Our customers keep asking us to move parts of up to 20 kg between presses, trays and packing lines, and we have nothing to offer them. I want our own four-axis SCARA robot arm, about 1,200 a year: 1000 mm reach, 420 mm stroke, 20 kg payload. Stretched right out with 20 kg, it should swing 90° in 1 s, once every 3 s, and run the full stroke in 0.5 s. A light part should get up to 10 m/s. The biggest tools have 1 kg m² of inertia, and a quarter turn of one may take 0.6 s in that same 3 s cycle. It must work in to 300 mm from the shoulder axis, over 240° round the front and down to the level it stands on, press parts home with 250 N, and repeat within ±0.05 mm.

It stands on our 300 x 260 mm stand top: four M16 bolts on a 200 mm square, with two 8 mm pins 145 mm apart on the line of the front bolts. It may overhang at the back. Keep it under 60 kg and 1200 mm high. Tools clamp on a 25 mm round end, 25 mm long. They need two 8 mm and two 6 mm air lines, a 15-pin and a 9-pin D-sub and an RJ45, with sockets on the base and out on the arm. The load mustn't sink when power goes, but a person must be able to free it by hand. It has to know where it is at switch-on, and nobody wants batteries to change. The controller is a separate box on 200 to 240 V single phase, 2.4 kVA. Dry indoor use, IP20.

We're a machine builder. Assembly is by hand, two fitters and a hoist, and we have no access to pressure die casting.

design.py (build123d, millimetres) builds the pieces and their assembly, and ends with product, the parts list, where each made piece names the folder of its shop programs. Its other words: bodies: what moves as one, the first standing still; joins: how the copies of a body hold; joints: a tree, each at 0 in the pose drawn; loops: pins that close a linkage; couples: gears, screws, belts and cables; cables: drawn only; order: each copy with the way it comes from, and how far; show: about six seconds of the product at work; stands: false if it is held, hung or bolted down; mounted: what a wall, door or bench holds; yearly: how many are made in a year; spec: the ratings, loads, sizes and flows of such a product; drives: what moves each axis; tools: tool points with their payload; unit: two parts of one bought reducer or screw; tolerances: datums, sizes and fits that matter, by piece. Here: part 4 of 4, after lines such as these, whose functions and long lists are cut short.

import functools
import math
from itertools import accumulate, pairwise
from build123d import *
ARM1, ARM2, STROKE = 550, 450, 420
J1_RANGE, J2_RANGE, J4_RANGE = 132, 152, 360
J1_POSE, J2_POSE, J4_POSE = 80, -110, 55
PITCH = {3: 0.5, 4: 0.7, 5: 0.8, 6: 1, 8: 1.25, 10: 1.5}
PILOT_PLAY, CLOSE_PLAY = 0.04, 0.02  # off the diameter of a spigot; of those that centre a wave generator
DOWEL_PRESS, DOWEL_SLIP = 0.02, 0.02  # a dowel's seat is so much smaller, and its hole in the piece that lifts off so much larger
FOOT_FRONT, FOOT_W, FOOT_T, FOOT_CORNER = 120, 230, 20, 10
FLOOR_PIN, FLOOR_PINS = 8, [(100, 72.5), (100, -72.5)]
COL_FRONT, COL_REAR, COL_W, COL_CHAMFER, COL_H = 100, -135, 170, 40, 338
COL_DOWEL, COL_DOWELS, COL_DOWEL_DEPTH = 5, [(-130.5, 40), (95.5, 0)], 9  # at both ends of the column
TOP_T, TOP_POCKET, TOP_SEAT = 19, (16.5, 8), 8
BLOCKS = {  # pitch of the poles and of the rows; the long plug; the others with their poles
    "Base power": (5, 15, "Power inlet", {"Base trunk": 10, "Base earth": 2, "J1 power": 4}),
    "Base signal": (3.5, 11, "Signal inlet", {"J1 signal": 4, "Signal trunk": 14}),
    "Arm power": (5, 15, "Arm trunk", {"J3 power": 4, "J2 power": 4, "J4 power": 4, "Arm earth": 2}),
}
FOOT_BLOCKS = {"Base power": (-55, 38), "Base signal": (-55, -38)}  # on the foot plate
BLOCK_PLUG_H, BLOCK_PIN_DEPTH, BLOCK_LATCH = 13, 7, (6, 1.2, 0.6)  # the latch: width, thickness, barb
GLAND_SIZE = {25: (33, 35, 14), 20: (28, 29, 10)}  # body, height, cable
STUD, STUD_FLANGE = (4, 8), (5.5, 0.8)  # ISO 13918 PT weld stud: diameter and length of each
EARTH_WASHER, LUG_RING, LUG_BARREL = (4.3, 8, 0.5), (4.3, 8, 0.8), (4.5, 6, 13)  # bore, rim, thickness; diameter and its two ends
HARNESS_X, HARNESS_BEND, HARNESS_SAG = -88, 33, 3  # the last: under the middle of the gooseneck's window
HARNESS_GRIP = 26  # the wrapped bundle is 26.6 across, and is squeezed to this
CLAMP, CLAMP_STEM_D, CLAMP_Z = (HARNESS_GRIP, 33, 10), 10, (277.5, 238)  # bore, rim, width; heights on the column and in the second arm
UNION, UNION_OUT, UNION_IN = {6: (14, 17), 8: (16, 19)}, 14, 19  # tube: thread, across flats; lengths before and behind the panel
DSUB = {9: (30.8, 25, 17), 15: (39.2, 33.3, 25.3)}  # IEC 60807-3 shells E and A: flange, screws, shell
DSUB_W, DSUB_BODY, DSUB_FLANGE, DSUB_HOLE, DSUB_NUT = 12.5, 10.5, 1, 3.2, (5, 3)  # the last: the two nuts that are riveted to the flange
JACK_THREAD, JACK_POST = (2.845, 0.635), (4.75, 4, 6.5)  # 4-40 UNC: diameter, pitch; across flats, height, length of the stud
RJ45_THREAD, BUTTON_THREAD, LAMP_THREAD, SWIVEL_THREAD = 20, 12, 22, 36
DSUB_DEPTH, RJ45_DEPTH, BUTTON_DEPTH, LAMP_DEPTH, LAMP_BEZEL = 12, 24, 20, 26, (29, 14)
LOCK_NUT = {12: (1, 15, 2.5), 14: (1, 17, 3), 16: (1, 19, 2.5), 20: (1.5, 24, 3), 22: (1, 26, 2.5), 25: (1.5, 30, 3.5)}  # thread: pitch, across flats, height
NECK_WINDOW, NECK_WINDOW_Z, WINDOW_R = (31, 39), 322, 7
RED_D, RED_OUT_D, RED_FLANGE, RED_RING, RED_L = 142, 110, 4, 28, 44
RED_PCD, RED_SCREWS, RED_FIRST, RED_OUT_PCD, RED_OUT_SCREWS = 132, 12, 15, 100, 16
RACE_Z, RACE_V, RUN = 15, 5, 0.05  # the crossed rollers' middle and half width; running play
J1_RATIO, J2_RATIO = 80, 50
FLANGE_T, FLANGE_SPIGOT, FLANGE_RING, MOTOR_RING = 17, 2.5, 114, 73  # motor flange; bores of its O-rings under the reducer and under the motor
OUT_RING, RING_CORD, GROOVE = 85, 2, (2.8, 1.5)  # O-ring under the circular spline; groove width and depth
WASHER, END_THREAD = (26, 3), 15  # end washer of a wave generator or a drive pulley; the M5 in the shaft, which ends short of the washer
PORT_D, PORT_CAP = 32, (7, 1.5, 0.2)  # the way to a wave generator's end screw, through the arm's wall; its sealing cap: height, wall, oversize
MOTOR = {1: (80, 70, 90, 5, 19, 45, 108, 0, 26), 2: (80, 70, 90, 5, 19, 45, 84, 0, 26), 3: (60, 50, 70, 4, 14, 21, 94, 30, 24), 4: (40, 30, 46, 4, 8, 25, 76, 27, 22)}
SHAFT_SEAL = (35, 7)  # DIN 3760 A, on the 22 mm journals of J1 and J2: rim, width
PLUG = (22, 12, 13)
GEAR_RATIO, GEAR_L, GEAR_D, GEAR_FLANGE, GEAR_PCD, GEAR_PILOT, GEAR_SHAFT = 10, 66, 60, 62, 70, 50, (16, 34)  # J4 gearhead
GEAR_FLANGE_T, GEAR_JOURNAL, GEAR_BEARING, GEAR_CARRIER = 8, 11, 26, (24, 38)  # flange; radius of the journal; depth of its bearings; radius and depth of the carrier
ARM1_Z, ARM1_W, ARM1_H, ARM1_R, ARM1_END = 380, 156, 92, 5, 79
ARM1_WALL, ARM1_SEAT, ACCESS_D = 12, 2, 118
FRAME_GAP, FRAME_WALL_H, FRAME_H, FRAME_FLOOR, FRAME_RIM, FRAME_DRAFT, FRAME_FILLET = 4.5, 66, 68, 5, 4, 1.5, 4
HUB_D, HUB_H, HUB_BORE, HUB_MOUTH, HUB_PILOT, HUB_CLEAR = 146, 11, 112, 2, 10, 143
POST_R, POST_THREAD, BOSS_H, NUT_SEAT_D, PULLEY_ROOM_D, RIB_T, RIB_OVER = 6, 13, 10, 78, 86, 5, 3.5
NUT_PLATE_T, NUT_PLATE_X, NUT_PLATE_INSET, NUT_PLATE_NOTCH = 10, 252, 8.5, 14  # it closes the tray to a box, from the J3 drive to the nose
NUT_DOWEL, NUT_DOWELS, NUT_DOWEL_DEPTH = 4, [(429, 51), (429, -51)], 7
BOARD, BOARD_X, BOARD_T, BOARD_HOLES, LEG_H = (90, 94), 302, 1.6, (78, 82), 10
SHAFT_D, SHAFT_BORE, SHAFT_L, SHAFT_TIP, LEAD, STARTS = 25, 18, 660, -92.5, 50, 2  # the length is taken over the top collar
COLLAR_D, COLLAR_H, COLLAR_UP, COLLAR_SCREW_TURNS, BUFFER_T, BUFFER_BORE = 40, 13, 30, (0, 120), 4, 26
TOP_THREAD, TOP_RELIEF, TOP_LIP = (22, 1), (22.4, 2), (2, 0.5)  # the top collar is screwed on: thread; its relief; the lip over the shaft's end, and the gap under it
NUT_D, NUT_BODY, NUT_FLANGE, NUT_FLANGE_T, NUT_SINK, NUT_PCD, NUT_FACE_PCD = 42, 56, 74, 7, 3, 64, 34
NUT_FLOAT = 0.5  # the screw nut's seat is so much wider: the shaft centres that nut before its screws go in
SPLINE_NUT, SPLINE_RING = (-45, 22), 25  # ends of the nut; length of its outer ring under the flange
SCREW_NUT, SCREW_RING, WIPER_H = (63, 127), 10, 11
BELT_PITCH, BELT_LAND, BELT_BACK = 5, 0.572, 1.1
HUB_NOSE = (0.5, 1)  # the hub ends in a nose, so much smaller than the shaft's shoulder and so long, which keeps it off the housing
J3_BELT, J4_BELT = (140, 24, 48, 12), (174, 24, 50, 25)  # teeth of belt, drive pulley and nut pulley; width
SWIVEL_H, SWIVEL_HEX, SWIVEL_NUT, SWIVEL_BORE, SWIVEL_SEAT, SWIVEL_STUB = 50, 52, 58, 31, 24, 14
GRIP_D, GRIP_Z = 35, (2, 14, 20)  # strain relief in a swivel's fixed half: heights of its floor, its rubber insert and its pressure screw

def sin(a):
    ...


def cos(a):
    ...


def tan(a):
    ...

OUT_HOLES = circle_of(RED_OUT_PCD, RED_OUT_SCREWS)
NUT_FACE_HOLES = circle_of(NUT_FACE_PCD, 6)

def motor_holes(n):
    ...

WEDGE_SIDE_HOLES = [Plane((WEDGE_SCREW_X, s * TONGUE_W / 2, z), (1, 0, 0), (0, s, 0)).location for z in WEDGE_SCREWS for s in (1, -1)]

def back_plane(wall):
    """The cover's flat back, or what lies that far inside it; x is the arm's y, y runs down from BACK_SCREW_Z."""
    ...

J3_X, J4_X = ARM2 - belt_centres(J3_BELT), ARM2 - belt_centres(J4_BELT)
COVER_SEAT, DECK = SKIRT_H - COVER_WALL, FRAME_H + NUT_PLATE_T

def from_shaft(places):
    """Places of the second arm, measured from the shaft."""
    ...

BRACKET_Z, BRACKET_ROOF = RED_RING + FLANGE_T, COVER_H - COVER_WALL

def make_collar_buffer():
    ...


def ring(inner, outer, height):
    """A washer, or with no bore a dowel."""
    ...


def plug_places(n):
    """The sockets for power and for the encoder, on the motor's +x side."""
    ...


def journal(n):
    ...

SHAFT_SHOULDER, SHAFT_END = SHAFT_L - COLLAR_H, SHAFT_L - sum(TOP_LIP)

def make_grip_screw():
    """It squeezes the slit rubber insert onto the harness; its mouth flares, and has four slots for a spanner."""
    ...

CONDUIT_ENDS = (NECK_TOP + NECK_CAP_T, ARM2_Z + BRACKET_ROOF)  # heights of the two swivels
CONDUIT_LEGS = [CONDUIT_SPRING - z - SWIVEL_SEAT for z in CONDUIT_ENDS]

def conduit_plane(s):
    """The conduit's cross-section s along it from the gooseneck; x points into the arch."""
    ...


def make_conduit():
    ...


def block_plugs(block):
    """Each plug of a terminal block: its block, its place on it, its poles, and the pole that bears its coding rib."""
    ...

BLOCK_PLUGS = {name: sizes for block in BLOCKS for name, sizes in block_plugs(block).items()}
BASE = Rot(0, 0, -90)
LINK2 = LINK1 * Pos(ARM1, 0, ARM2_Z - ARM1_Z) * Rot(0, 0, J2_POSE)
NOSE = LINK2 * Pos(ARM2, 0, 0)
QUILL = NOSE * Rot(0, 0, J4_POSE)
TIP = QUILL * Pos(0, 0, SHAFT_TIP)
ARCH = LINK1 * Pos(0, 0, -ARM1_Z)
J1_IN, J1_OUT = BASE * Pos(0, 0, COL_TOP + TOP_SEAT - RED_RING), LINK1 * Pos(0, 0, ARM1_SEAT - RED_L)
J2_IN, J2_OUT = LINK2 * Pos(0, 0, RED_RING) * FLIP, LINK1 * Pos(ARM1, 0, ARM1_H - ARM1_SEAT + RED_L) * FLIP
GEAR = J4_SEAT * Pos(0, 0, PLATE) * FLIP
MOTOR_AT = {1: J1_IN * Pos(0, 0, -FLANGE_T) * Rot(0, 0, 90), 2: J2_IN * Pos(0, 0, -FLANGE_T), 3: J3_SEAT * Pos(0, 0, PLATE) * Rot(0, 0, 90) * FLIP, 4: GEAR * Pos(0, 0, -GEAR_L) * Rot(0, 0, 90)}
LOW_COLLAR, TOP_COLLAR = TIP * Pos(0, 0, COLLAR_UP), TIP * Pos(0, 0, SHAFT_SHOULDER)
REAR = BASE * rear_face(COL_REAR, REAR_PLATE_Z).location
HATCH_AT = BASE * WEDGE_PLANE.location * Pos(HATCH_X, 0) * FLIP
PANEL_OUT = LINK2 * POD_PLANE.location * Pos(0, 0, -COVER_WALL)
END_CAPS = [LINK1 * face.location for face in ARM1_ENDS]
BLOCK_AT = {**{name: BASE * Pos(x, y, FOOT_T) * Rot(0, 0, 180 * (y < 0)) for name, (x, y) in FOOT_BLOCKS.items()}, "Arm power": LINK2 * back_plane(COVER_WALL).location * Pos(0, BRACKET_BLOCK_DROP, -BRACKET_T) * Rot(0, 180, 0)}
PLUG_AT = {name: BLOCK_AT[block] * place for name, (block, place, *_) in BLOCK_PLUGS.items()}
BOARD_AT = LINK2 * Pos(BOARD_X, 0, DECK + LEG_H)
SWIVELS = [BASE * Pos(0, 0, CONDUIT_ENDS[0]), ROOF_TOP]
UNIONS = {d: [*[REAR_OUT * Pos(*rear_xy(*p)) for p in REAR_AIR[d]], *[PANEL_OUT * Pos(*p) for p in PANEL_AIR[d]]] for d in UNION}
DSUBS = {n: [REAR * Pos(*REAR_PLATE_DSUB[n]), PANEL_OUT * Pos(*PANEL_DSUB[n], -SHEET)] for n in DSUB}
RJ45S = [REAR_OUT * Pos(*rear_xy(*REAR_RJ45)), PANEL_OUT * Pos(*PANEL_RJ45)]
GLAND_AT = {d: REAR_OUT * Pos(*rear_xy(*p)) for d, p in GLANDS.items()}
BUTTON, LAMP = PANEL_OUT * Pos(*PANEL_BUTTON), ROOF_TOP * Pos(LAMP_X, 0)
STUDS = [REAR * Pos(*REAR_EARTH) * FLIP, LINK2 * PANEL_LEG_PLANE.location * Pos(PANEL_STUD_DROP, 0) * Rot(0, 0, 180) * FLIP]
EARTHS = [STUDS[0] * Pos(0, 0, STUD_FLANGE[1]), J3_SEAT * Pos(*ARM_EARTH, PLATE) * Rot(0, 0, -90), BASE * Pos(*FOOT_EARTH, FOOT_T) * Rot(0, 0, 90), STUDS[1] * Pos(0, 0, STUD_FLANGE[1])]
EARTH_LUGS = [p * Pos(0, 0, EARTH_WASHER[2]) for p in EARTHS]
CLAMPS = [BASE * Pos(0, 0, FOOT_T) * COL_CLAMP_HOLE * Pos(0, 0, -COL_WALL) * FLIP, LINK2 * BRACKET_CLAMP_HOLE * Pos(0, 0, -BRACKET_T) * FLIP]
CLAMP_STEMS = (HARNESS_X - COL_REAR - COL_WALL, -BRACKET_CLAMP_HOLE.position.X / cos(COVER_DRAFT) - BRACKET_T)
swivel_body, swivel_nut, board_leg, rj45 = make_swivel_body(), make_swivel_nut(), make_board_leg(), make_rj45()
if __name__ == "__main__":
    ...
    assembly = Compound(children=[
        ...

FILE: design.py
        TOP_COLLAR * Pos(0, 0, -BUFFER_T) * make_collar_buffer(),  # Collar buffer-1

        *[p * swivel_body for p in SWIVELS],  # Conduit swivel
        SWIVELS[0] * Pos(0, 0, GRIP_Z[0]) * ring(HARNESS_GRIP, GRIP_D, GRIP_Z[1] - GRIP_Z[0]),  # Strain relief insert-1
        SWIVELS[0] * Pos(0, 0, GRIP_Z[1]) * make_grip_screw(),  # Strain relief ring-1
        *[ARCH * Pos(x, 0, z) * swivel_nut for x, z in zip((0, ARM1), CONDUIT_ENDS)],  # Conduit swivel nut
        ARCH * make_conduit(),  # Conduit-1
    ])


# ======================================================================== Product
def point(frame, x=0.0, y=0.0, z=0.0):
    return [round(v, 3) for v in (frame * Pos(x, y, z)).position]


def heading(frame, x=0.0, y=0.0, z=1.0):
    return [round(v, 5) for v in ((frame * Pos(x, y, z)).position - frame.position).normalized()]


def copies(name, first, last=None):
    return [f"{name}-{k}" for k in (range(first, last + 1) if last else range(1, first + 1))]


def one(*names):
    return [f"{name}-1" for name in names]


def made(name, material, finish):
    return {name: {"folder": name.lower().replace(" ", "_"), "material": material, "finish": finish}}


def unit(name, finish, material, grams, threads=(), **more):
    return {"bought": name, "finish": finish, "material": material, "grams": grams, **({"threads": list(threads)} if threads else {}), **more}


def thread(d, pitch, z0, z1, at=(0, 0), male=False):
    return {"male": male, "d": d, "pitch": pitch, "from": [*at, z0], "to": [*at, z1]}


def threads_at(places, d, z0, z1):
    return [thread(d, PITCH[d], z0, z1, (round(x, 3), round(y, 3))) for x, y in places]


def fastener(size, finish="zinc steel"):
    return {"bought": size, "finish": finish}


def lock_nut(d, pitch, flats, height):
    return unit(f"hex lock nut M{d}x{pitch}, {flats} across flats, {height} high", "nickel", "brass", round(flats * height / 20, 1), [thread(d, pitch, 0, height)])


def reducer_pieces(j, ratio):
    name = f"strain wave reducer, hat unit size 32, {ratio} to 1, with crossed roller bearing, lip seal and an Oldham coupling in the wave generator"
    return {f"{j} flexspline": unit(name, "bright steel", "alloy steel", 300), f"{j} bearing outer ring": unit(name, "grey steel", "bearing steel", 1000),
            f"{j} lip seal": unit(name, "black rubber", "rubber NBR", 6), f"{j} bearing inner ring": unit(name, "bright steel", "bearing steel", 680, threads_at(OUT_HOLES, 5, RED_RING, RED_RING - 12)),
            f"{j} circular spline": unit(name, "grey steel", "ductile iron", 440), f"{j} wave generator": unit(name, "bright steel", "bearing steel", 400)}


def motor_pieces(n, name, stator, rotor, brake=0):
    end = threads_at([(0, 0)], 5, MOTOR[n][5], MOTOR[n][5] - END_THREAD) if n < 4 else []
    return {f"J{n} motor stator": unit(name, "black paint", "aluminium and electrical steel", stator), f"J{n} motor rotor": unit(name, "bright steel", "steel", rotor, end),
            **({f"J{n} motor brake": unit(name, "grey steel", "steel", brake)} if brake else {f"J{n} shaft seal": unit(name, "#5a3a2a rubber", "rubber FKM", 7)}),
            f"J{n} motor encoder": unit(name, "dark red plastic", "PBT-GF30", MOTOR[n][0] * 3 // 2), f"J{n} motor plug": unit(name, "dark grey plastic", "PBT-GF30", 8)}


def motor_copies(n):
    return one(f"J{n} motor stator", f"J{n} motor encoder", f"J{n} motor brake" if n > 2 else f"J{n} shaft seal") + copies(f"J{n} motor plug", 2)


def block_pieces(block, rating, colour):
    pitch, rows, _, others = BLOCKS[block]
    poles = sum(others.values())
    name = f"plug-in terminal block, {poles} poles, two rows, pitch {pitch:g}, {rating}, with {len(others) + 1} coded and latched plugs"
    grams = lambda count: round(count * pitch * rows / 50, 1)
    return {f"{block} connector": unit(name, f"{colour} plastic", "PA6 V0", grams(1.5 * poles)),
            **{f"{plug} plug": unit(name, f"{colour} plastic", "PA6 V0", grams(count)) for plug, (_, _, count, _) in block_plugs(block).items()}}


def block_copies(block):
    return one(f"{block} connector", *[f"{plug} plug" for plug in block_plugs(block)])


def pulley(teeth, belt, form, finish, material, grams):
    return unit(f"timing pulley HTD 5M, {teeth} teeth, hobbed, {belt[3]} mm belt, {form}", finish, material, grams)


def timing_belt(belt, newtons, grams):
    return unit(f"timing belt HTD 5M, high-power glass cord, {belt[3]} wide, endless, {belt[0] * BELT_PITCH} long, {belt[0]} teeth, working pull {newtons} N", "black rubber", "rubber", grams, flexible=True)


LIGHT, WHITE, DARK = "#c9cacc", "#e9eaec", "#4b4c4e"
SPLINE = f"ball screw spline 25 mm, lead {LEAD}, two starts, hollow, C5, ends machined, with two rotary nuts on support bearings"
GEARHEAD = f"planetary gearbox 60 mm, {GEAR_RATIO} to 1, 24 N m, reinforced output bearings for 1500 N radial"
CONDUIT = "corrugated PA12 conduit 40 mm with two swivel fittings M36x1.5, one with strain relief"
ENCODER, OIL_SEAL = "battery-less multi-turn absolute encoder", f"FKM oil seal {2 * journal(1):g}x{SHAFT_SEAL[0]}x{SHAFT_SEAL[1]}"
PUSH_BUTTON, PILOT_LAMP = "push button 12 mm, momentary, white cap, 24 V 2 A", "indicator lamp 22 mm, amber dome, LED 24 V 0.5 W"
BLACK = "blackened steel"
PIECES = {
    **made("Foot plate", "aluminium 6061-T6", f"{LIGHT} paint"), **made("Column", "aluminium 6063-T6", f"{LIGHT} paint"), **made("Top plate", "aluminium 6061-T6", "#77787a anodised aluminium"),
    **made("Rear plate", "steel DC01", f"{DARK} paint"), **made("Gooseneck", "aluminium A356", f"{LIGHT} paint"), **made("Gooseneck cap", "ABS", f"{LIGHT} plastic"),
    **made("Gooseneck cover", "steel DC01", f"{LIGHT} paint"), **made("Gooseneck hatch", "steel DC01", f"{LIGHT} paint"),
    **made("Motor flange", "aluminium 6061-T6", "aluminium"), **made("End washer", "free-cutting steel 11SMnPb30", BLACK),
    **made("First arm", "aluminium 6063-T6", "#929395 anodised aluminium"), **made("End cap", "ABS", "#d5d6d8 plastic"), **made("Shoulder cover", "ABS", f"{LIGHT} plastic"),
    **made("Elbow cover", "steel DC01", "#929395 paint"), **made("Arm frame", "aluminium A356", "#6a6b6d paint"), **made("Arm cover", "ABS", f"{WHITE} plastic"),
    **made("Lower housing", "ABS", "#14259a plastic"), **made("Vent cover", "ABS", f"{DARK} plastic"), **made("Nut plate", "aluminium 6061-T6", "aluminium"),
    **made("J3 motor plate", "mild steel S235", "zinc steel"), **made("J4 motor plate", "mild steel S235", "zinc steel"), **made("Conduit bracket", "mild steel S235", f"{DARK} paint"),
    **made("User panel", "steel DC01", f"{DARK} paint"), **made("Gyro board", "FR4", "green plastic"), **made("Stop buffer", "TPU", "black rubber"),
    **made("Top collar", "stainless steel 303", "stainless steel"), **made("Stop collar", "stainless steel 303", "stainless steel"), **made("Collar buffer", "rubber NBR", "#a9772a rubber"),
    **made("Clamp ring", "structural steel S355", "zinc steel"), **made("Window liner", "rubber NBR", "black rubber"),
    **reducer_pieces("J1", J1_RATIO), **reducer_pieces("J2", J2_RATIO),
    **motor_pieces(1, f"AC servo motor 200 V 750 W, 80 mm flange, 2.4 N m, 7.2 N m peak, 6000 rpm at most, with {ENCODER} and {OIL_SEAL}", 1900, 750),
    **motor_pieces(2, f"AC servo motor 200 V 520 W, 80 mm flange, 1.7 N m, 5.1 N m peak, 6000 rpm at most, with {ENCODER} and {OIL_SEAL}", 1450, 600),
    **motor_pieces(3, f"AC servo motor 200 V 520 W, 60 mm flange, 1.7 N m, 5.1 N m peak, 6000 rpm at most, with {ENCODER} and 24 V spring-applied brake 2 N m", 1000, 420, 400),
    **motor_pieces(4, f"AC servo motor 200 V 150 W, 40 mm flange, 0.48 N m, 1.44 N m peak, with {ENCODER} and 24 V spring-applied brake 0.5 N m", 400, 150, 180),  # to be ordered for 6000 rpm too: at 1400 degrees a second it turns at 4,860
    "J4 gearhead case": unit(GEARHEAD, "black paint", "steel", 900, threads_at(motor_holes(4), 4, -GEAR_L, 10 - GEAR_L)),
    "J4 gearhead carrier": unit(GEARHEAD, "bright steel", "steel", 320, threads_at([(0, 0)], 5, GEAR_SHAFT[1], GEAR_SHAFT[1] - END_THREAD)), "J4 gearhead sun": unit(GEARHEAD, "bright steel", "steel", 60),
    "J3 motor pulley": pulley(J3_BELT[1], J3_BELT, f"two flanges, bore {MOTOR[3][4]}, keyway, hub's end turned to {2 * journal(3) - HUB_NOSE[0]:g}", BLACK, "steel", 110),
    "J4 drive pulley": pulley(J4_BELT[1], J4_BELT, f"two flanges, bore {GEAR_SHAFT[0]}, keyway, hub's end turned to {2 * GEAR_JOURNAL - HUB_NOSE[0]:g}", BLACK, "steel", 180),
    "Screw nut pulley": pulley(J3_BELT[2], J3_BELT, f"one flange, finish bored {NUT_D} H7, six bolt holes", "#77787a anodised aluminium", "aluminium, hard anodised", 140),
    "Spline nut pulley": pulley(J4_BELT[2], J4_BELT, f"one flange, finish bored {NUT_D} H7, six bolt holes", "#77787a anodised aluminium", "aluminium, hard anodised", 265),
    "J3 belt": timing_belt(J3_BELT, 400, 32), "J4 belt": timing_belt(J4_BELT, 900, 82),
    "Ball screw spline shaft": unit(SPLINE, "bright steel", "bearing steel", 1150, [thread(*TOP_THREAD, SHAFT_END, SHAFT_SHOULDER, male=True)]),
    "Spline nut outer ring": unit(SPLINE, "grey steel", "bearing steel", 320), "Screw nut outer ring": unit(SPLINE, "grey steel", "bearing steel", 220),
    "Spline nut": unit(SPLINE, "bright steel", "bearing steel", 350, threads_at(NUT_FACE_HOLES, 4, SPLINE_NUT[1], SPLINE_NUT[1] - 9)),
    "Screw nut": unit(SPLINE, "bright steel", "bearing steel", 340, threads_at(NUT_FACE_HOLES, 4, SCREW_NUT[0], SCREW_NUT[0] + 9)),
    "Conduit": unit(CONDUIT, "black plastic", "PA12", 190), "Conduit swivel nut": unit(CONDUIT, "#222224 plastic", "PA6", 50),
    "Conduit swivel": unit(CONDUIT, "#222224 plastic", "PA6", 25, [thread(SWIVEL_THREAD, 1.5, 0, -SWIVEL_STUB, male=True), thread(GRIP_D, 1.5, *GRIP_Z[1:])]),
    "Strain relief insert": unit(CONDUIT, "black rubber", "rubber NBR", 6), "Strain relief ring": unit(CONDUIT, "#222224 plastic", "PA6", 2, [thread(GRIP_D, 1.5, GRIP_Z[2] - GRIP_Z[1], 0, male=True)]),
    "Port cap": unit(f"sealing end cap {PORT_D} x {PORT_CAP[0]}, rubber on a steel cup", "black rubber", "rubber NBR", 9),
    "Weld nut": unit("hex weld nut M36x1.5, 46 across flats, 8 high", "steel", "mild steel S235", 50, [thread(SWIVEL_THREAD, 1.5, 0, 8)]),  # sold as an unplated conduit lock nut
    "Power gland": unit("nylon gland M25x1.5 for the power cable", "black plastic", "PA6", 16, [thread(25, 1.5, 0, -10, male=True)]),
    "Signal gland": unit("nylon gland M20x1.5 for the signal cable", "black plastic", "PA6", 10, [thread(20, 1.5, 0, -10, male=True)]),
    **{f"Air union {d}": unit(f"push-in bulkhead union, {d} mm tube, M{t}x1, 10 bar", "#58595b plastic", "nickel-plated brass", 3 * d, [thread(t, 1, 0, 3 - UNION_IN, male=True)]) for d, (t, _) in UNION.items()},
    **{f"D-sub {n} socket": unit(f"D-sub connector, {n} pins, crimp contacts, rear mount, with 4-40 nuts in its flange", "nickel", "steel and PBT", n,
                                 [thread(*JACK_THREAD, 0, -DSUB_FLANGE - DSUB_NUT[1], (s * DSUB[n][1] / 2, 0)) for s in (1, -1)]) for n in DSUB},
    "D-sub jack post": unit("D-sub jack post 4-40 UNC, male and female", "nickel", "brass", 0.7, [thread(*JACK_THREAD, 0, -JACK_POST[2], male=True), thread(*JACK_THREAD, JACK_POST[1], 0.5)]),
    "RJ45 socket": unit("RJ45 Cat 5e feed-through socket, M20x1.5", "nickel", "zinc", 20, [thread(RJ45_THREAD, 1.5, 0, -RJ45_DEPTH, male=True)]),
    **block_pieces("Base power", "320 V 16 A", "orange"), **block_pieces("Base signal", "160 V 8 A", "grey"), **block_pieces("Arm power", "320 V 16 A", "orange"),
    "Brake release button": unit(PUSH_BUTTON, "black plastic", "PA6", 6, [thread(BUTTON_THREAD, 1, 0, -BUTTON_DEPTH, male=True)]), "Brake release button cap": unit(PUSH_BUTTON, "white plastic", "PA6", 1),
    "Lamp": unit(PILOT_LAMP, "chrome", "brass and PBT", 25, [thread(LAMP_THREAD, 1, 0, -LAMP_DEPTH, male=True)]), "Lamp lens": unit(PILOT_LAMP, "#e0561c plastic", "PC", 4),
    **{f"Lock nut M{d}": lock_nut(d, *sizes) for d, sizes in LOCK_NUT.items()},
    "Board leg": unit(f"hexagon spacer M3 x {LEG_H}, male and female", "nickel", "brass", 2, [thread(3, PITCH[3], 0, -6, male=True), thread(3, PITCH[3], LEG_H, LEG_H - 6)]),
    "Earth lock washer": unit("toothed lock washer DIN 6797 A, M4", "zinc steel", "spring steel", 0.2), "Earth lug": unit("crimp ring lug for 2.5 mm2 and an M4 stud", "tin", "copper", 1),
    **{f"{where} harness clamp": unit(f"stand-off cable clamp that closes to {HARNESS_GRIP} mm, stem {stem:.0f}, M4", "#e4dfcf plastic", "PA6", 6, threads_at([(0, 0)], 4, 0, 12)) for where, stem in zip(("Base", "Arm"), CLAMP_STEMS)},  # each is a clamp that opens, on a spacer cut to length
    "Gooseneck lock washer": unit("toothed lock washer DIN 6797 A, M6", "zinc steel", "spring steel", 0.4),
    "Stop washer": unit("washer ISO 7092, M10, 300 HV", BLACK, "steel", 2),
    "Top collar lock screw": unit("socket set screw M5 x 8 with a brass tip", BLACK, "steel", 0.9, [thread(5, PITCH[5], 0, -8, male=True)]),
    **{f"{name} O-ring": {"bought": f"ORING {inner}x{RING_CORD}"} for name, inner in (("Flange", FLANGE_RING), ("Motor", MOTOR_RING), ("Output", OUT_RING))},
    "Floor bolt": unit("M16 socket bolt of the stand, class 12.9, drawn down to the mounting face", "grey steel", "alloy steel", 70),  # it goes 25 further, into the stand
    "Column screw": fastener("ISO4762 M8x25", BLACK), "Column dowel": fastener("ISO2338 5x16", "bright steel"),
    "Rear plate screw": fastener("ISO7045 M4x8"), "Gooseneck screw": fastener("ISO4762 M6x20"), "Gooseneck cap screw": fastener("ISO7045 M4x8"), "Gooseneck cover screw": fastener("ISO7045 M3x6"),
    "Earth stud": unit("weld stud ISO 13918 PT M4x8, its thread and flange masked", "steel", "mild steel S235", 0.9, [thread(STUD[0], PITCH[STUD[0]], STUD_FLANGE[1], STUD[1], male=True)]),
    "Earth nut": fastener("ISO4032 M4"), "Arm earth screw": fastener("ISO7045 M4x6"), "Base earth screw": fastener("ISO7045 M4x8"),
    "Panel foot screw": fastener("ISO4762 M4x12", BLACK), "Hatch screw": fastener("ISO7045 M3x6"), "Hatch clinch nut": fastener("CLINCH M3"), "Panel clinch nut": fastener("CLINCH M4"),
    "Base clamp screw": fastener("ISO4762 M4x20", BLACK), "Harness clamp screw": fastener("ISO7045 M4x12"), "Base connector screw": fastener("ISO7045 M3x8"), "Arm connector screw": fastener("ISO7045 M3x6"),
    "End screw, thread lock": fastener("ISO4762 M5x16", BLACK), "Motor screw M5": fastener("ISO4762 M5x16", BLACK), "Reducer screw, thread lock": fastener("ISO4762 M5x40", BLACK),
    "Motor flange screw, thread lock": fastener("ISO4762 M5x50", BLACK), "Output screw, thread lock": fastener("ISO4762 M5x40", BLACK),  # both are class 12.9, drawn to 9 N m
    "End cap screw": fastener("ISO7045 M4x10"), "Shoulder cover screw": fastener("ISO7045 M4x10"), "Elbow cover screw": fastener("ISO7045 M3x8"), "Stop bolt, thread lock": fastener("ISO4762 M10x16", BLACK),
    "Board screw": fastener("ISO7045 M3x6"), "Cover screw": fastener("ISO7045 M4x10"), "Cover bracket screw": fastener("ISO7045 M4x8"), "Panel screw": fastener("ISO7045 M4x8"),
    "Lower housing screw": fastener("ISO7045 M4x12"), "Vent cover screw": fastener("ISO7045 M3x10"), "Bracket screw": fastener("ISO4762 M4x12", BLACK),
    "Nut plate screw": fastener("ISO4762 M5x16", BLACK), "Nose screw": fastener("ISO4762 M4x16", BLACK), "Nut plate dowel": fastener("ISO2338 4x16", "bright steel"), "Motor plate screw": fastener("ISO4762 M5x16", BLACK),
    "Motor plate washer": fastener("ISO7089 M5"), "Tension screw": fastener("ISO4762 M4x16", BLACK), "Tension lock nut": fastener("ISO4032 M4"),
    "J3 motor screw": fastener("ISO4762 M4x12", BLACK), "J4 motor screw": fastener("ISO4762 M4x16", BLACK), "Gearhead screw": fastener("ISO4762 M5x12", BLACK),
    "Nut flange screw": fastener("ISO4762 M4x12", BLACK), "Pulley screw, thread lock": fastener("ISO4762 M4x14", BLACK), "Collar set screw, thread lock": fastener("ISO4026 M5x6", BLACK),
}


def reducer_fixed(j):
    return one(f"{j} flexspline", f"{j} bearing outer ring", f"{j} lip seal")


def reducer_output(j):
    return one(f"{j} bearing inner ring", f"{j} circular spline")


def sockets(k):
    """The user sockets of the rear plate (0) or of the panel (1), their nuts, the D-subs and their jack posts."""
    pair = lambda name: copies(name, 2 * k + 1, 2 * k + 2)
    return (pair("Air union 6") + pair("Air union 8") + [f"RJ45 socket-{k + 1}"], pair("Lock nut M14") + pair("Lock nut M16") + [f"Lock nut M20-{k + 2}"],
            [f"D-sub {n} socket-{k + 1}" for n in DSUB], copies("D-sub jack post", 4 * k + 1, 4 * k + 4))


def shaft_end(k):
    """The end washer and its screw of J1, J2, J3 or J4."""
    return [f"End washer-{k}", f"End screw, thread lock-{k}"]


EARTH_STACKS = [[f"Earth lock washer-{k}", f"Earth lug-{k}", last] for k, last in enumerate(("Earth nut-1", "Arm earth screw-1", "Base earth screw-1", "Earth nut-2"), 1)]
BODIES = {
    "base": one("Foot plate", "Column"),
    "first arm": one("First arm", "Shoulder cover", "Elbow cover") + reducer_output("J1") + reducer_output("J2") + copies("End cap", 2) + copies("Output O-ring", 2) + copies("Output screw, thread lock", 32)
    + copies("End cap screw", 8) + copies("Shoulder cover screw", 4) + copies("Elbow cover screw", 4) + copies("Stop bolt, thread lock", 3) + copies("Stop washer", 3) + copies("Clamp ring", 2) + copies("Port cap", 2),
    "second arm": one("Arm frame", "Arm cover", "Lower housing", "Vent cover", "Nut plate", "J3 motor plate", "J4 motor plate", "Conduit bracket", "User panel", "Gyro board", "Brake release button",
                      "Brake release button cap", "Lock nut M12", "Lamp", "Lamp lens", "Lock nut M22", "Weld nut", "J3 belt", "J4 belt", "J4 gearhead case", "Spline nut outer ring", "Screw nut outer ring")
    + reducer_fixed("J2") + motor_copies(2) + motor_copies(3) + motor_copies(4) + sum(sockets(1), []) + block_copies("Arm power") + ["Motor flange-2", "Flange O-ring-2", "Motor O-ring-2", "Conduit swivel-2", "Arm harness clamp-1", "Harness clamp screw-1"]
    + copies("Motor screw M5", 5, 8) + copies("Reducer screw, thread lock", 7, 12) + copies("Motor flange screw, thread lock", 7, 12) + copies("Stop buffer", 3, 4) + copies("Nut flange screw", 12) + copies("Cover bracket screw", 6)
    + [c for name in ("Board leg", "Board screw", "Cover screw", "Panel screw", "Panel clinch nut", "Lower housing screw", "Tension screw", "Tension lock nut", "J3 motor screw", "J4 motor screw", "Gearhead screw") for c in copies(name, 4)]
    + [c for name in ("Vent cover screw", "Bracket screw", "Nut plate dowel", "Nose screw", "Panel foot screw", "Arm connector screw") for c in copies(name, 2)]
    + copies("Motor plate screw", 8) + copies("Motor plate washer", 8) + copies("Nut plate screw", 8) + EARTH_STACKS[1] + EARTH_STACKS[3] + ["Earth stud-2"] + copies("Earth lock washer", 5, 6),
    "spline nut": one("Spline nut", "Spline nut pulley") + copies("Pulley screw, thread lock", 6),
    "shaft": one("Ball screw spline shaft", "Stop collar", "Top collar", "Top collar lock screw", "Collar buffer") + copies("Collar set screw, thread lock", 2),
    "screw nut": one("Screw nut", "Screw nut pulley") + copies("Pulley screw, thread lock", 7, 12),
    "J1 rotor": one("J1 motor rotor", "J1 wave generator") + shaft_end(1),
    "J2 rotor": one("J2 motor rotor", "J2 wave generator") + shaft_end(2),
    "J3 rotor": one("J3 motor rotor", "J3 motor pulley") + shaft_end(3),
    "J4 carrier": one("J4 gearhead carrier", "J4 drive pulley") + shaft_end(4),
    "J4 rotor": one("J4 motor rotor", "J4 gearhead sun"),
    "conduit": one("Conduit") + copies("Conduit swivel nut", 2),
}
Z_UP, Z_DOWN = [0, 0, 1], [0, 0, -1]


def hinge(name, on_body, moves, at, span=None):
    return {"name": name, "type": "hinge", "on": on_body, "moves": moves, "at": at, "axis": Z_UP, **({"range": span} if span else {})}


def put(what, way=Z_UP, travel=40):
    return {"put": what, "from": way, "travel": travel}


def drive_steps(n, carrier, inward, outward):
    """A joint's reducer is screwed to the piece that carries it, and the motor, on its flange, to the hat's brim.
    The oval wave generator never passes the diaphragm: it goes in last, at the flexspline's toothed end, and stays there when the motor is drawn out of it."""
    j, k = f"J{n}", n - 1
    motor = [put([f"Motor flange-{n}"]), put([f"Motor O-ring-{n}"], inward, 10), put(motor_copies(n) + one(f"{j} motor rotor"), inward, 70), put(copies("Motor screw M5", 4 * k + 1, 4 * k + 4), inward, 140),
             put([f"Flange O-ring-{n}"], outward, 60)]
    return [put([carrier]), put(reducer_fixed(j) + reducer_output(j), inward, 130), put(copies("Reducer screw, thread lock", 6 * k + 1, 6 * k + 6), inward, 130),
            {"group": f"{j} motor", "steps": motor}, put([f"@{j} motor"], inward, 130), put(copies("Motor flange screw, thread lock", 6 * k + 1, 6 * k + 6), inward, 130),
            put(one(f"{j} wave generator"), outward, 60), *[put([c], outward, 60) for c in shaft_end(n)]]


def hang(belt):
    """A slack belt goes up round its drive pulley where the loop is wide, and is drawn in between the flanges."""
    return {"put": one(belt), "path": [[120 * v for v in TAB_WAY], [0, 0, -50]]}


def socket_steps(k, frame, more, more_nuts):
    bodies, nuts, dsubs, jack_posts = sockets(k)
    return [put(bodies + more, heading(frame)), put(nuts + more_nuts, heading(frame, z=-1)), put(dsubs, heading(frame, z=-1), 15), put(jack_posts, heading(frame), 15)]


REARWARD, TAB_WAY = heading(BASE, -1, 0, 0), heading(LINK2, -1, 0, 0)
ORDER = [
    put(one("Column")), put(copies("Column dowel", 2)), put(copies("Column dowel", 3, 4), Z_DOWN), put(one("Base harness clamp"), travel=100), put(one("Base clamp screw"), REARWARD, 25),
    {"group": "foot", "steps": [put(one("Foot plate")), *[put(block_copies(name)) for name in FOOT_BLOCKS], put(copies("Base connector screw", 4)), *[put([c]) for c in EARTH_STACKS[2]]]},
    put(["@foot"], Z_DOWN), put(copies("Column screw", 8), Z_DOWN), put(copies("Floor bolt", 4), travel=50),
    {"group": "J1 drive", "steps": drive_steps(1, "Top plate-1", Z_DOWN, Z_UP)}, put(["@J1 drive"], travel=200), put(copies("Column screw", 9, 16)),
    put(copies("Stop buffer", 2), travel=15),
    {"group": "first arm", "steps": [put(one("First arm")), *[put(one(name), Z_DOWN) for name in ("Stop washer", "Stop bolt, thread lock", "Output O-ring", "Port cap")],
                                     put(copies("Stop washer", 2, 3)), put(copies("Stop bolt, thread lock", 2, 3)), put(["Output O-ring-2"]), put(["Port cap-2"])]},
    put(["@first arm"]), put(one("Clamp ring"), travel=120), put(copies("Output screw, thread lock", 16), travel=120),
    {"group": "second arm", "steps": [
        *drive_steps(2, "Arm frame-1", Z_UP, Z_DOWN), put(copies("Stop buffer", 3, 4), Z_DOWN, 15),
        put(one("Spline nut outer ring", "Spline nut"), travel=130), put(copies("Nut flange screw", 6), travel=90), put(one("Spline nut pulley"), travel=80), put(copies("Pulley screw, thread lock", 6), travel=70),
        {"group": "J4 drive", "steps": [
            put(one("J4 motor plate")), put(copies("Tension lock nut", 3, 4), TAB_WAY, 10), put(copies("Tension screw", 3, 4), TAB_WAY, 20), put(one("J4 gearhead case", "J4 gearhead carrier", "J4 gearhead sun"), travel=60), put(copies("Gearhead screw", 4), travel=70),
            put(motor_copies(4) + one("J4 motor rotor")), put(copies("J4 motor screw", 4), travel=140), put(one("J4 drive pulley"), Z_DOWN, 50), *[put([c], Z_DOWN) for c in shaft_end(4)], hang("J4 belt")]},
        # The J4 belt comes in with its drive, and slides down the teeth of the spline nut's pulley, which is open at the top; the two tension screws draw it taut.
        put(["@J4 drive"], travel=90), put(copies("Motor plate washer", 5, 8)), put(copies("Motor plate screw", 5, 8)),
        {"group": "J3 drive", "steps": [
            put(one("J3 motor plate")), *[put([c]) for c in EARTH_STACKS[1]], put(copies("Tension lock nut", 2), TAB_WAY, 10), put(copies("Tension screw", 2), TAB_WAY, 20), put(motor_copies(3) + one("J3 motor rotor")), put(copies("J3 motor screw", 4), travel=160),
            put(one("J3 motor pulley"), Z_DOWN), *[put([c], Z_DOWN) for c in shaft_end(3)]]},
        # The J3 belt is laid on the screw nut's pulley, and comes in with it under the nut plate; the drive pulley then dips into its slack end.
        {"group": "screw nut", "steps": [
            put(one("Nut plate")), put(one("Screw nut outer ring", "Screw nut")), {"group": "J3 pulley and belt", "steps": [put(one("Screw nut pulley")), put(one("J3 belt"))]},
            put(["@J3 pulley and belt"], Z_DOWN), put(copies("Pulley screw, thread lock", 7, 12), Z_DOWN)]},
        put(copies("Nut plate dowel", 2)), put(["@screw nut"]), put(copies("Nut plate screw", 8)), put(copies("Nose screw", 2)), put(["@J3 drive"], travel=50),
        put(one("Ball screw spline shaft"), Z_DOWN, SHAFT_L),
        # The shaft is run through its stroke with the J3 belt slack, and centres the screw nut in its wide seat; only then is that nut screwed down, and the belt drawn taut.
        put(copies("Nut flange screw", 7, 12), travel=60), put(copies("Motor plate washer", 4)), put(copies("Motor plate screw", 4)),
        put(one("Lower housing"), Z_DOWN, 110), put(copies("Lower housing screw", 4), Z_DOWN), put(one("Stop collar"), Z_DOWN, 50),
        *[put([f"Collar set screw, thread lock-{k}"], heading(QUILL, cos(a), sin(a), 0), 12) for k, a in enumerate(COLLAR_SCREW_TURNS, 1)],
        put(one("Collar buffer")), put(one("Top collar")), put(one("Top collar lock screw"), heading(QUILL, 1, 0, 0), 12),
        put(one("Vent cover"), Z_DOWN), put(copies("Vent cover screw", 2), Z_DOWN), put(copies("Board leg", 4)), put(one("Gyro board")), put(copies("Board screw", 4)),
        {"group": "panel", "steps": [
            put(one("User panel")), put(["Earth stud-2"], heading(STUDS[1]), 10), put(copies("Panel clinch nut", 4), heading(PANEL_OUT, z=-1), 10),
            *socket_steps(1, PANEL_OUT, one("Brake release button", "Brake release button cap"), one("Lock nut M12")), *[put([c], heading(STUDS[1]), 12) for c in EARTH_STACKS[3]]]},
        put(["@panel"]), put(copies("Panel foot screw", 2)),
        {"group": "bracket", "steps": [
            put(one("Conduit bracket")), put(one("Weld nut"), Z_DOWN, 15), put(one("Lamp", "Lamp lens")), put(one("Lock nut M22"), Z_DOWN, 30),
            put(one("Arm harness clamp"), heading(CLAMPS[1], 1, 0, 0), 60), put(one("Harness clamp screw"), heading(CLAMPS[1], z=-1), 15)]},
        {"put": ["@bracket"], "path": [[0, 0, 50], [150 * v for v in TAB_WAY]]}, put(copies("Earth lock washer", 5, 6), travel=10), put(copies("Bracket screw", 2), travel=30),
        {"put": block_copies("Arm power"), "path": [[15 * v for v in heading(BLOCK_AT["Arm power"])], [130 * v for v in heading(LINK2, 0, 1, 0)]]}, put(copies("Arm connector screw", 2), heading(BLOCK_AT["Arm power"]), 20)]},
    put(["@second arm"]), put(["Clamp ring-2"], Z_DOWN, 120), put(copies("Output screw, thread lock", 17, 32), Z_DOWN, 120),
    put(one("Gooseneck"), REARWARD, 60), put(copies("Gooseneck lock washer", 4), REARWARD, 15), put(copies("Gooseneck screw", 4), REARWARD, 60), put(one("Window liner"), REARWARD, 60),
    put(one("Gooseneck cap")), put(copies("Gooseneck cap screw", 2)),
    # The conduit comes with the harness in it and with the arm cover hanging on it. Each swivel is screwed in by itself, and the gooseneck's strain relief is drawn tight before its nut goes on.
    # The harness is clamped, gets its plugs, and is plugged to the bracket, the board and the panel, which all stand on the frame.
    put(one("Arm cover", "Conduit", "Strain relief insert", "Strain relief ring") + copies("Conduit swivel", 2) + copies("Conduit swivel nut", 2), travel=600),
    put(copies("Cover screw", 4), travel=200), put(copies("Cover bracket screw", 4), travel=15), put(copies("Cover bracket screw", 5, 6), heading(LINK2 * back_plane(0).location), 15), put(copies("Panel screw", 4), heading(PANEL_OUT), 15),
    # The harness's other end is clamped to the column and plugged through the open window. All that goes to the rear plate lies in loops, which let it stand 150 mm off meanwhile.
    {"group": "rear plate", "steps": [put(one("Rear plate")), put(one("Earth stud"), heading(STUDS[0]), 15), *socket_steps(0, REAR, one("Power gland", "Signal gland"), one("Lock nut M25", "Lock nut M20")),
                                      *[put([c], heading(EARTHS[0])) for c in EARTH_STACKS[0]]]},
    put(["@rear plate"], REARWARD, 80), put(copies("Rear plate screw", 8), REARWARD),
    {"group": "gooseneck cover", "steps": [put(one("Gooseneck cover")), put(copies("Hatch clinch nut", 4), heading(HATCH_AT, z=-1), 5)]},
    put(["@gooseneck cover"], REARWARD, 70), *[put([f"Gooseneck cover screw-{k + 1}"], heading(BASE * p), 12) for k, p in enumerate(WEDGE_SIDE_HOLES)], put(["Gooseneck cover screw-5"], REARWARD, 12),
    put(one("Gooseneck hatch"), heading(HATCH_AT), 12), put(copies("Hatch screw", 4), heading(HATCH_AT), 12),
    put(one("Shoulder cover"), travel=20), put(copies("Shoulder cover screw", 4), travel=20), put(one("Elbow cover"), Z_DOWN), put(copies("Elbow cover screw", 4), Z_DOWN),
    *[step for k, p in enumerate(END_CAPS) for step in (put([f"End cap-{k + 1}"], heading(p), 15), put(copies("End cap screw", 4 * k + 1, 4 * k + 4), heading(p), 15))],
]

# The harness lies in the gooseneck and the conduit as one bundle, the power trunk on the neutral side of its bends: diameter, colour, place in the bundle
HARNESS_PATH = [(HARNESS_X, CLAMP_Z[0]), (HARNESS_X, NECK_WINDOW_Z - HARNESS_SAG), (-166, NECK_WINDOW_Z - HARNESS_SAG), (-166, 522), (0, 610), (0, CONDUIT_ENDS[0] + 5)]
LINES = {"air 8 a": (8, "blue plastic", (-8, 4)), "air 8 b": (8, "white plastic", (-3.5, -8.5)), "air 6 a": (6, "blue plastic", (-2, -1)), "air 6 b": (6, "white plastic", (-9.5, -3.5)),
         "ethernet": (5, "#8fb4d8 plastic", (10.5, -2.5)), "user 9": (5, "grey plastic", (4.5, -0.5)), "user 15": (6, "grey plastic", (9.5, 3.5)),
         "power": (10.5, "orange plastic", (1.5, 7.5)), "signal": (8, "black rubber", (5, -7.5))}
# Each user's line makes its service loop in the column toward this point
SERVICE_LOOPS = {"air 8 a": (-25, -15, 90), "air 8 b": (-5, -10, 75), "air 6 a": (-15, -5, 110), "air 6 b": (-35, -15, 65), "ethernet": (0, -20, 115), "user 9": (-5, -15, 110), "user 15": (5, -15, 105)}
# Plugs on the gyro board: x, y on the board
BOARD_PLUGS = {"harness": (0, -41), "encoder 2": (-38, -22), "encoder 3": (-38, 8), "encoder 4": (-38, -7), "brake 3": (-38, 22), "brake 4": (-26, -41), "lamp": (-20, 41), "button": (20, 41)}


def rounded_way(points, radius):
    """The points and headings of a way that runs straight between corners and rounds each."""
    p = [Vector(*q) for q in points]
    ways = [(b - a).normalized() for a, b in zip(p, p[1:])]
    out = [(p[0], ways[0])]
    for corner, a, b in zip(p[1:], ways, ways[1:]):
        turn = a.get_angle(b)
        if turn > 1:
            start, inward, steps = corner - a * radius * tan(turn / 2), (b - a * cos(turn)).normalized(), math.ceil(turn / 32)
            out += [(start + (a * sin(t) + inward * (1 - cos(t))) * radius, a * cos(t) + inward * sin(t)) for t in [turn * k / steps for k in range(steps + 1)]]
    apart = [step for k, step in enumerate(out) if k == 0 or min((step[0] - q).length for q in (out[k - 1][0], p[-1])) > 2]
    return [*apart, (p[-1], ways[-1])]


def laid(body, frame, steps):
    return [[body, point(frame, *p), heading(frame, *w)] for p, w in steps]


def seen(frame, place, x=0.0, y=0.0, z=0.0):
    """A point of a placed piece in the frame of its link."""
    return tuple((frame.inverse() * place * Pos(x, y, z)).position)


def lead(body, d, finish, points):
    return {"d": d, "finish": finish, "through": laid(body, BASE if body == "base" else LINK2, rounded_way(points, 3.3 * d))}


def trunk(name, in_base, in_arm):
    """A line from its end in the column, through gooseneck and conduit, to its end in the second arm."""
    d, finish, (u, v) = LINES[name]
    neck = [(p + Vector(w.Z * u, v, -w.X * u), w) for p, w in rounded_way([(x, 0, z) for x, z in HARNESS_PATH], HARNESS_BEND)]
    start = neck[0][0]
    ax, ay, _ = seen(ARCH, BASE, u, v)
    arch = [(q.from_local_coords((ax, ay, 0)), q.z_dir) for q in [conduit_plane(s) for s in (20, *[CONDUIT_LEGS[0] + math.pi * ARM1 / 2 * k / 8 for k in range(9)])]]
    x, y, _ = seen(LINK2, ARCH, ARM1 - ax, ay)
    low = rounded_way([*in_base(start.X, start.Y), tuple(start)], 3.3 * d)[:-1]
    high = rounded_way([(x, y, BRACKET_ROOF + 5), *in_arm(x, y)], 3.3 * d)
    return {"d": d, "finish": finish, "through": laid("base", BASE, low + neck) + laid("conduit", ARCH, arch) + laid("second arm", LINK2, high)}


def user_line(name, rear, panel, depth, side, level):
    """From the back of a socket on the rear plate, in a service loop, to the back of its twin on the panel, past the motors on one side."""
    end, under = seen(LINK2, panel, z=-depth), seen(LINK2, panel, z=-depth - 42)
    return trunk(name, lambda x, y: [seen(BASE, rear, z=-depth), seen(BASE, rear, z=-depth - 18), SERVICE_LOOPS[name], (x, y, 240)],
                 lambda x, y: [(x, y, 212), (60, side, level + 20), (125, side, level), (max(under[0] - 45, J3_X + 25), side * 0.9, level), under, end])

def block_end(plug, out, along=0.0):
    """Where a line leaves the back of a terminal block's plug, and the point so far out from there."""
    return [seen(BASE if BLOCK_PLUGS[plug][0] in FOOT_BLOCKS else LINK2, PLUG_AT[plug], along, 0, BLOCK_PLUG_H + z) for z in (0, out)]


def plug_end(n, k, way, out=0.0):
    return seen(BASE if n == 1 else LINK2, MOTOR_AT[n] * plug_places(n)[k], 0, way * (PLUG[0] / 2 + out), PLUG[2] / 2)


def board_end(name, z=0.0):
    return seen(LINK2, BOARD_AT, *BOARD_PLUGS[name], BOARD_T + z)


def inlet(thread_d, straight, loop, plug, out):
    """From a gland, forward through the column in a service loop, and back to its plug on the foot plate."""
    _, height, d = GLAND_SIZE[thread_d]
    return lead("base", d, "black rubber", [*[seen(BASE, GLAND_AT[thread_d], z=z) for z in (height, -straight)], *loop, *block_end(plug, out)[::-1]])


def lug_end(k):
    return [seen((BASE, LINK2)[k % 2], EARTH_LUGS[k], 0, -LUG_BARREL[2] - out, LUG_BARREL[0] / 2) for out in (25, 0)]


POWER, SIGNAL, EARTH = "orange plastic", "black rubber", "#9ab52a plastic"
EARTH_POLE = BLOCKS["Base power"][0] / 2  # each pole of an earth plug, from its middle
# Electrics. The controller, which is left out, holds the mains breaker, the four servo amplifiers with their overload trips, and the two-channel stop circuit; its stop button cuts the motor rails and the brakes' rail. With the supply off, a portable 24 V pack feeds the arm's 24 V line through a socket and a diode.
#   Motor rails, 200 V three-phase with earth, through the power gland (13 x 1 mm2) to the orange power connector on the foot plate: J1 4.5 A (14 A peak) by its own lead (4 x 1 mm2);
#     J2 and J3 3.2 A (10 A) and J4 1.2 A (4 A) by the power trunk (10 x 0.75 mm2) to the connector on the conduit bracket, and by one lead each (4 x 0.75 mm2) from there.
#   The earth poles of each power connector are bridged. The earth ends in lugs on the foot plate, the rear plate, the J3 motor plate and the user panel; toothed washers bond the gooseneck and the conduit bracket.
#   24 V, 1 A, 5 V for J1's encoder, and five RS-485 pairs, through the signal gland to the grey signal connector, whose finer pitch takes no power plug. Each encoder has a pair of its own to its amplifier, and the gyro has the fifth:
#     J1's encoder by its own lead, the rest by the signal trunk (14 x 0.25 mm2) to the gyro board. The encoders count their turns without a battery, so no core or cell backs them up.
#   The gyro board makes 5 V, 0.4 A, for the encoders of J2, J3 and J4 and 3.3 V for its gyro. It passes the controller's 24 V outputs to the brakes of J3 (0.3 A) and J4 (0.25 A),
#     which are relay contacts with no freewheeling diode, and to the lamp (20 mA); the release button feeds both brakes through diodes. A suppressor across each coil lets it fall off against 33 V.
#   The user's lines (D-sub 9, D-sub 15, RJ45, four air tubes) run from the rear plate to the panel.
#   The harness twists only between the gooseneck's strain relief and the second arm's clamp, by 284 degrees at most in 1.1 m; all its lines are torsion grades for 360 degrees a metre.
CABLES = [
    inlet(25, 37, [(60, 10, 190), (65, 45, 75)], "Power inlet", 60), inlet(20, 22, [(50, -32, 175)], "Signal inlet", 15),
    lead("base", 7, POWER, [*block_end("J1 power", 15), (25, 55, 160), plug_end(1, 0, -1, 30), plug_end(1, 0, -1)]),
    lead("base", 5, SIGNAL, [*block_end("J1 signal", 15), (65, -20, 100), (60, 5, 185), plug_end(1, 1, -1, 20), plug_end(1, 1, -1)]),
    lead("base", 3, EARTH, [*block_end("Base earth", 10, -EARTH_POLE), (35, 68, 190), *lug_end(0)]),
    lead("base", 3, EARTH, [*block_end("Base earth", 15, EARTH_POLE), (-35, 25, 55), *lug_end(2)]),
    lead("second arm", 3, EARTH, [*block_end("Arm earth", 10, -EARTH_POLE), (25, -45, 155), (110, -45, 105), *lug_end(1)]),
    lead("second arm", 3, EARTH, [*block_end("Arm earth", 10, EARTH_POLE), (0, -40, 170), (105, -65, 130), (305, -50, 120), *lug_end(3)]),
    trunk("power", lambda x, y: [*block_end("Base trunk", 40), (-75, 40, 150), (x, y, 255)], lambda x, y: [(x, y, block_end("Arm trunk", 40)[1][2]), block_end("Arm trunk", 0, y)[0]]),
    trunk("signal", lambda x, y: [*block_end("Signal trunk", 45), (-65, -40, 140), (x, y, 255)],
          lambda x, y: [(x, y, 212), (62, -56, 135), (140, -50, 112), board_end("harness", 36), board_end("harness")]),
    user_line("air 8 a", UNIONS[8][0], UNIONS[8][2], UNION_IN, -52, 140), user_line("air 8 b", UNIONS[8][1], UNIONS[8][3], UNION_IN, 54, 140),
    user_line("air 6 a", UNIONS[6][0], UNIONS[6][2], UNION_IN, -58, 131), user_line("air 6 b", UNIONS[6][1], UNIONS[6][3], UNION_IN, 58, 131),
    user_line("ethernet", RJ45S[0], RJ45S[1], RJ45_DEPTH, -48, 131), user_line("user 9", DSUBS[9][0], DSUBS[9][1], DSUB_DEPTH, 50, 123), user_line("user 15", DSUBS[15][0], DSUBS[15][1], DSUB_DEPTH, 58, 121),
    lead("second arm", 6, POWER, [*block_end("J2 power", 25), (40, 35, 155), plug_end(2, 0, -1, 20), plug_end(2, 0, -1)]),
    lead("second arm", 6, POWER, [*block_end("J3 power", 15), (55, 25, 165), plug_end(3, 0, -1, 20), plug_end(3, 0, -1)]),
    lead("second arm", 6, POWER, [*block_end("J4 power", 60), plug_end(4, 0, 1, 15), plug_end(4, 0, 1)]),
    lead("second arm", 4, SIGNAL, [plug_end(2, 1, 1), plug_end(2, 1, 1, 28), (120, -40, 104), (235, -40, 104), board_end("encoder 2", 28), board_end("encoder 2")]),
    lead("second arm", 4, SIGNAL, [plug_end(3, 1, 1), plug_end(3, 1, 1, 28), (225, 38, 165), board_end("encoder 3", 35), board_end("encoder 3")]),
    lead("second arm", 4, SIGNAL, [plug_end(4, 1, -1), plug_end(4, 1, -1, 16), (160, -38, 190), (225, -36, 160), board_end("encoder 4", 35), board_end("encoder 4")]),
    lead("second arm", 3, SIGNAL, [plug_end(3, 0, 1), plug_end(3, 0, 1, 30), board_end("brake 3", 30), board_end("brake 3")]),
    lead("second arm", 3, SIGNAL, [plug_end(4, 0, -1), plug_end(4, 0, -1, 15), (150, -36, 165), (235, -36, 150), board_end("brake 4", 30), board_end("brake 4")]),
    lead("second arm", 3, SIGNAL, [seen(LINK2, LAMP, z=-LAMP_DEPTH), seen(LINK2, LAMP, z=-LAMP_DEPTH - 22), (90, 40, 170), (140, 40, 108), board_end("lamp", 32), board_end("lamp")]),
    lead("second arm", 3, SIGNAL, [seen(LINK2, BUTTON, z=-BUTTON_DEPTH), seen(LINK2, BUTTON, z=-BUTTON_DEPTH - 20), board_end("button", 30), board_end("button")]),
]


def close_sizes(datums, *features):
    return {"general": "ISO 2768-mK", "datums": [list(p) for p in datums], "features": list(features)}


def fit(at, d, position, size="H7"):
    """A bore or spigot, by a point on its axis."""
    return {"at": list(at), "d": d, "size": size, "position": position, "ra": 1.6}


def level(at, place):
    """A face that lies parallel to the first datum."""
    return {"at": list(at), "place": place}


def dowel_fits(places, z, d):
    return [{"at": [x, y, z], "d": d, "position": 0.05} for x, y in places]


SEAT_RIM = RED_OUT_D / 2 - 1
TOLERANCES = {
    "Foot plate": close_sizes([(COL_REAR + 20, 0, 0)], level((COL_REAR + 5, 0, FOOT_T), 0.03), *[fit((*p, FOOT_T / 2), FLOOR_PIN, 0.05) for p in FLOOR_PINS], *dowel_fits(COL_DOWELS[:1], FOOT_T - 4, COL_DOWEL + DOWEL_SLIP)),
    "Column": close_sizes([(COL_REAR + 5, 0, 0)], level((COL_REAR + 5, 0, COL_H), 0.035), *[f for z in (4, COL_H - 4) for f in dowel_fits(COL_DOWELS, z, COL_DOWEL - DOWEL_PRESS)]),
    "Top plate": close_sizes([(COL_REAR + 20, 0, 0)], fit((0, 0, TOP_SEAT / 2), RED_D, 0.08), level((RED_PCD / 2, 0, TOP_SEAT), 0.02)),
    "Motor flange": close_sizes([(RED_PCD / 2, 0, 0), ((RED_OUT_D - CLOSE_PLAY) / 2, 0, FLANGE_SPIGOT / 2)], fit((0, 0, FLANGE_SPIGOT / 2), RED_OUT_D - CLOSE_PLAY, 0.025, "h6"), fit((0, 0, -FLANGE_T / 2), MOTOR[1][1], 0.025, "H6"), level((SEAT_RIM, 0, -FLANGE_T), 0.02)),
    "First arm": close_sizes([(SEAT_RIM, 0, ARM1_SEAT)], fit((0, 0, ARM1_SEAT / 2), RED_OUT_D, 0.1), fit((ARM1, 0, ARM1_H - ARM1_SEAT / 2), RED_OUT_D, 0.1), level((ARM1 + SEAT_RIM, 0, ARM1_H - ARM1_SEAT), 0.045),
                             *[fit((x, 0, z), PORT_D, 0.3, "H8") for x, z in ((0, ARM1_WALL / 2), (ARM1, ARM1_H - ARM1_WALL / 2))]),
    "Arm frame": close_sizes([(RED_PCD / 2, 0, 0)], fit((0, 0, HUB_PILOT / 2), RED_D, 0.08), fit((ARM2, 0, BOSS_H / 2), NUT_BODY, 0.08), *dowel_fits(NUT_DOWELS, FRAME_H - 3, NUT_DOWEL - DOWEL_PRESS)),
    "Nut plate": close_sizes([(NUT_FLANGE / 2, 0, 0)], fit((0, 0, NUT_PLATE_T / 2), NUT_BODY + NUT_FLOAT, 0.08, "H9"), level((NUT_FLANGE / 2, 0, NUT_PLATE_T), 0.03),
                             *dowel_fits(from_shaft(NUT_DOWELS[:1]), NUT_PLATE_T / 2, NUT_DOWEL + DOWEL_SLIP)),
}

product = {
    "name": "Four-axis SCARA robot arm, 1000 mm reach, 20 kg",
    "yearly": 1200,
    "pieces": PIECES,
    "bodies": BODIES,
    "joins": [*[[c, "Column-1", "press"] for c in copies("Column dowel", 4)], *[[c, "Arm frame-1", "press"] for c in copies("Nut plate dowel", 2)],
              *[[c, "Top plate-1", "glue"] for c in copies("Stop buffer", 2)], *[[c, "Arm frame-1", "glue"] for c in copies("Stop buffer", 3, 4)],
              # The clinch nuts go in before their sheets are coated, not at assembly
              *[[c, "User panel-1", "press"] for c in copies("Panel clinch nut", 4)], *[[c, "Gooseneck cover-1", "press"] for c in copies("Hatch clinch nut", 4)],
              *[[c, "First arm-1", "press"] for c in copies("Port cap", 2)], ["Window liner-1", "Column-1", "snap"],
              ["Collar buffer-1", "Top collar-1", "glue"], ["Weld nut-1", "Conduit bracket-1", "weld"], ["Earth stud-1", "Rear plate-1", "weld"], ["Earth stud-2", "User panel-1", "weld"]],
    "joints": [
        hinge("J1", "base", "first arm", point(J1_IN, z=RACE_Z), [-J1_RANGE - J1_POSE, J1_RANGE - J1_POSE]),
        hinge("J2", "first arm", "second arm", point(J2_IN, z=RACE_Z), [-J2_RANGE - J2_POSE, J2_RANGE - J2_POSE]),
        hinge("J4", "second arm", "spline nut", point(NOSE, z=BOSS_H), [-J4_RANGE - J4_POSE, J4_RANGE - J4_POSE]),
        {"name": "J3", "type": "slide", "on": "spline nut", "moves": "shaft", "at": point(NOSE), "axis": Z_UP, "range": [-STROKE, 0]},
        hinge("screw nut", "second arm", "screw nut", point(NOSE, z=DECK)),
        hinge("J1 rotor", "base", "J1 rotor", point(MOTOR_AT[1])), hinge("J2 rotor", "second arm", "J2 rotor", point(MOTOR_AT[2])), hinge("J3 rotor", "second arm", "J3 rotor", point(MOTOR_AT[3])),
        hinge("J4 carrier", "second arm", "J4 carrier", point(GEAR)), hinge("J4 rotor", "second arm", "J4 rotor", point(MOTOR_AT[4])),
        hinge("conduit swivel", "base", "conduit", point(SWIVELS[0], z=15)),
    ],
    "loops": [{"between": ["conduit", "second arm"], "at": point(SWIVELS[1], z=15), "axis": Z_UP}],
    "couples": [
        {"follows": "J1 rotor", "drive": "J1", "ratio": J1_RATIO + 1, "between": ["J1 wave generator-1", "J1 circular spline-1"], "unit": True},
        {"follows": "J2 rotor", "drive": "J2", "ratio": -J2_RATIO - 1, "between": ["J2 wave generator-1", "J2 circular spline-1"], "unit": True},
        # The screw nut also turns one to one with J4, or the shaft would climb; the controller adds that turn, and this ratio leaves it out
        {"follows": "screw nut", "drive": "J3", "ratio": -360 / LEAD, "between": ["Screw nut-1", "Ball screw spline shaft-1"], "unit": True},
        {"follows": "J3 rotor", "drive": "screw nut", "between": ["J3 motor pulley-1", "Screw nut pulley-1"], "belt": "J3 belt-1"},  # 48 to 24, by their teeth
        {"follows": "J4 carrier", "drive": "J4", "between": ["J4 drive pulley-1", "Spline nut pulley-1"], "belt": "J4 belt-1"},  # 50 to 24
        {"follows": "J4 rotor", "drive": "J4 carrier", "ratio": GEAR_RATIO, "between": ["J4 gearhead sun-1", "J4 gearhead carrier-1"], "unit": True},
    ],
    "drives": [
        {"joint": "J1", "by": ["J1 motor stator-1", "J1 motor rotor-1"], "rated": 145, "peak": 390, "speed": 355, "brake": False},
        {"joint": "J2", "by": ["J2 motor stator-1", "J2 motor rotor-1"], "rated": 65, "peak": 195, "speed": 564, "brake": False},
        {"joint": "J3", "by": ["J3 motor stator-1", "J3 motor rotor-1"], "rated": 370, "peak": 1100, "speed": 2300, "brake": True, "with": "J4"},
        {"joint": "J4", "by": ["J4 motor stator-1", "J4 motor rotor-1"], "rated": 9, "peak": 27, "speed": 1400, "brake": True},
    ],
    "tools": [{"on": "Ball screw spline shaft-1", "at": point(TIP), "payload_kg": 20}],
    "cables": CABLES,
    "order": ORDER,
    "show": [
        {"move": {"J3": -330}, "seconds": 0.7}, {"move": {"J3": -40}, "seconds": 0.6},
        {"move": {"J1": -140, "J2": 190, "J4": -180}, "seconds": 1.7}, {"move": {"J3": -330}, "seconds": 0.6}, {"move": {"J3": 0}, "seconds": 0.7},
        {"move": {"J1": 0, "J2": 0, "J4": 0}, "seconds": 1.7},
    ],
    "tolerances": TOLERANCES,
    "stands": False,
    "mounted": ["Foot plate-1", *copies("Floor bolt", 4)],
    "spec": {"grams": 51000, "volts": 200, "watts": 2400, "ip": 20},  # watts: the controller's 2.4 kVA; the four motors are rated 1,940 W
}
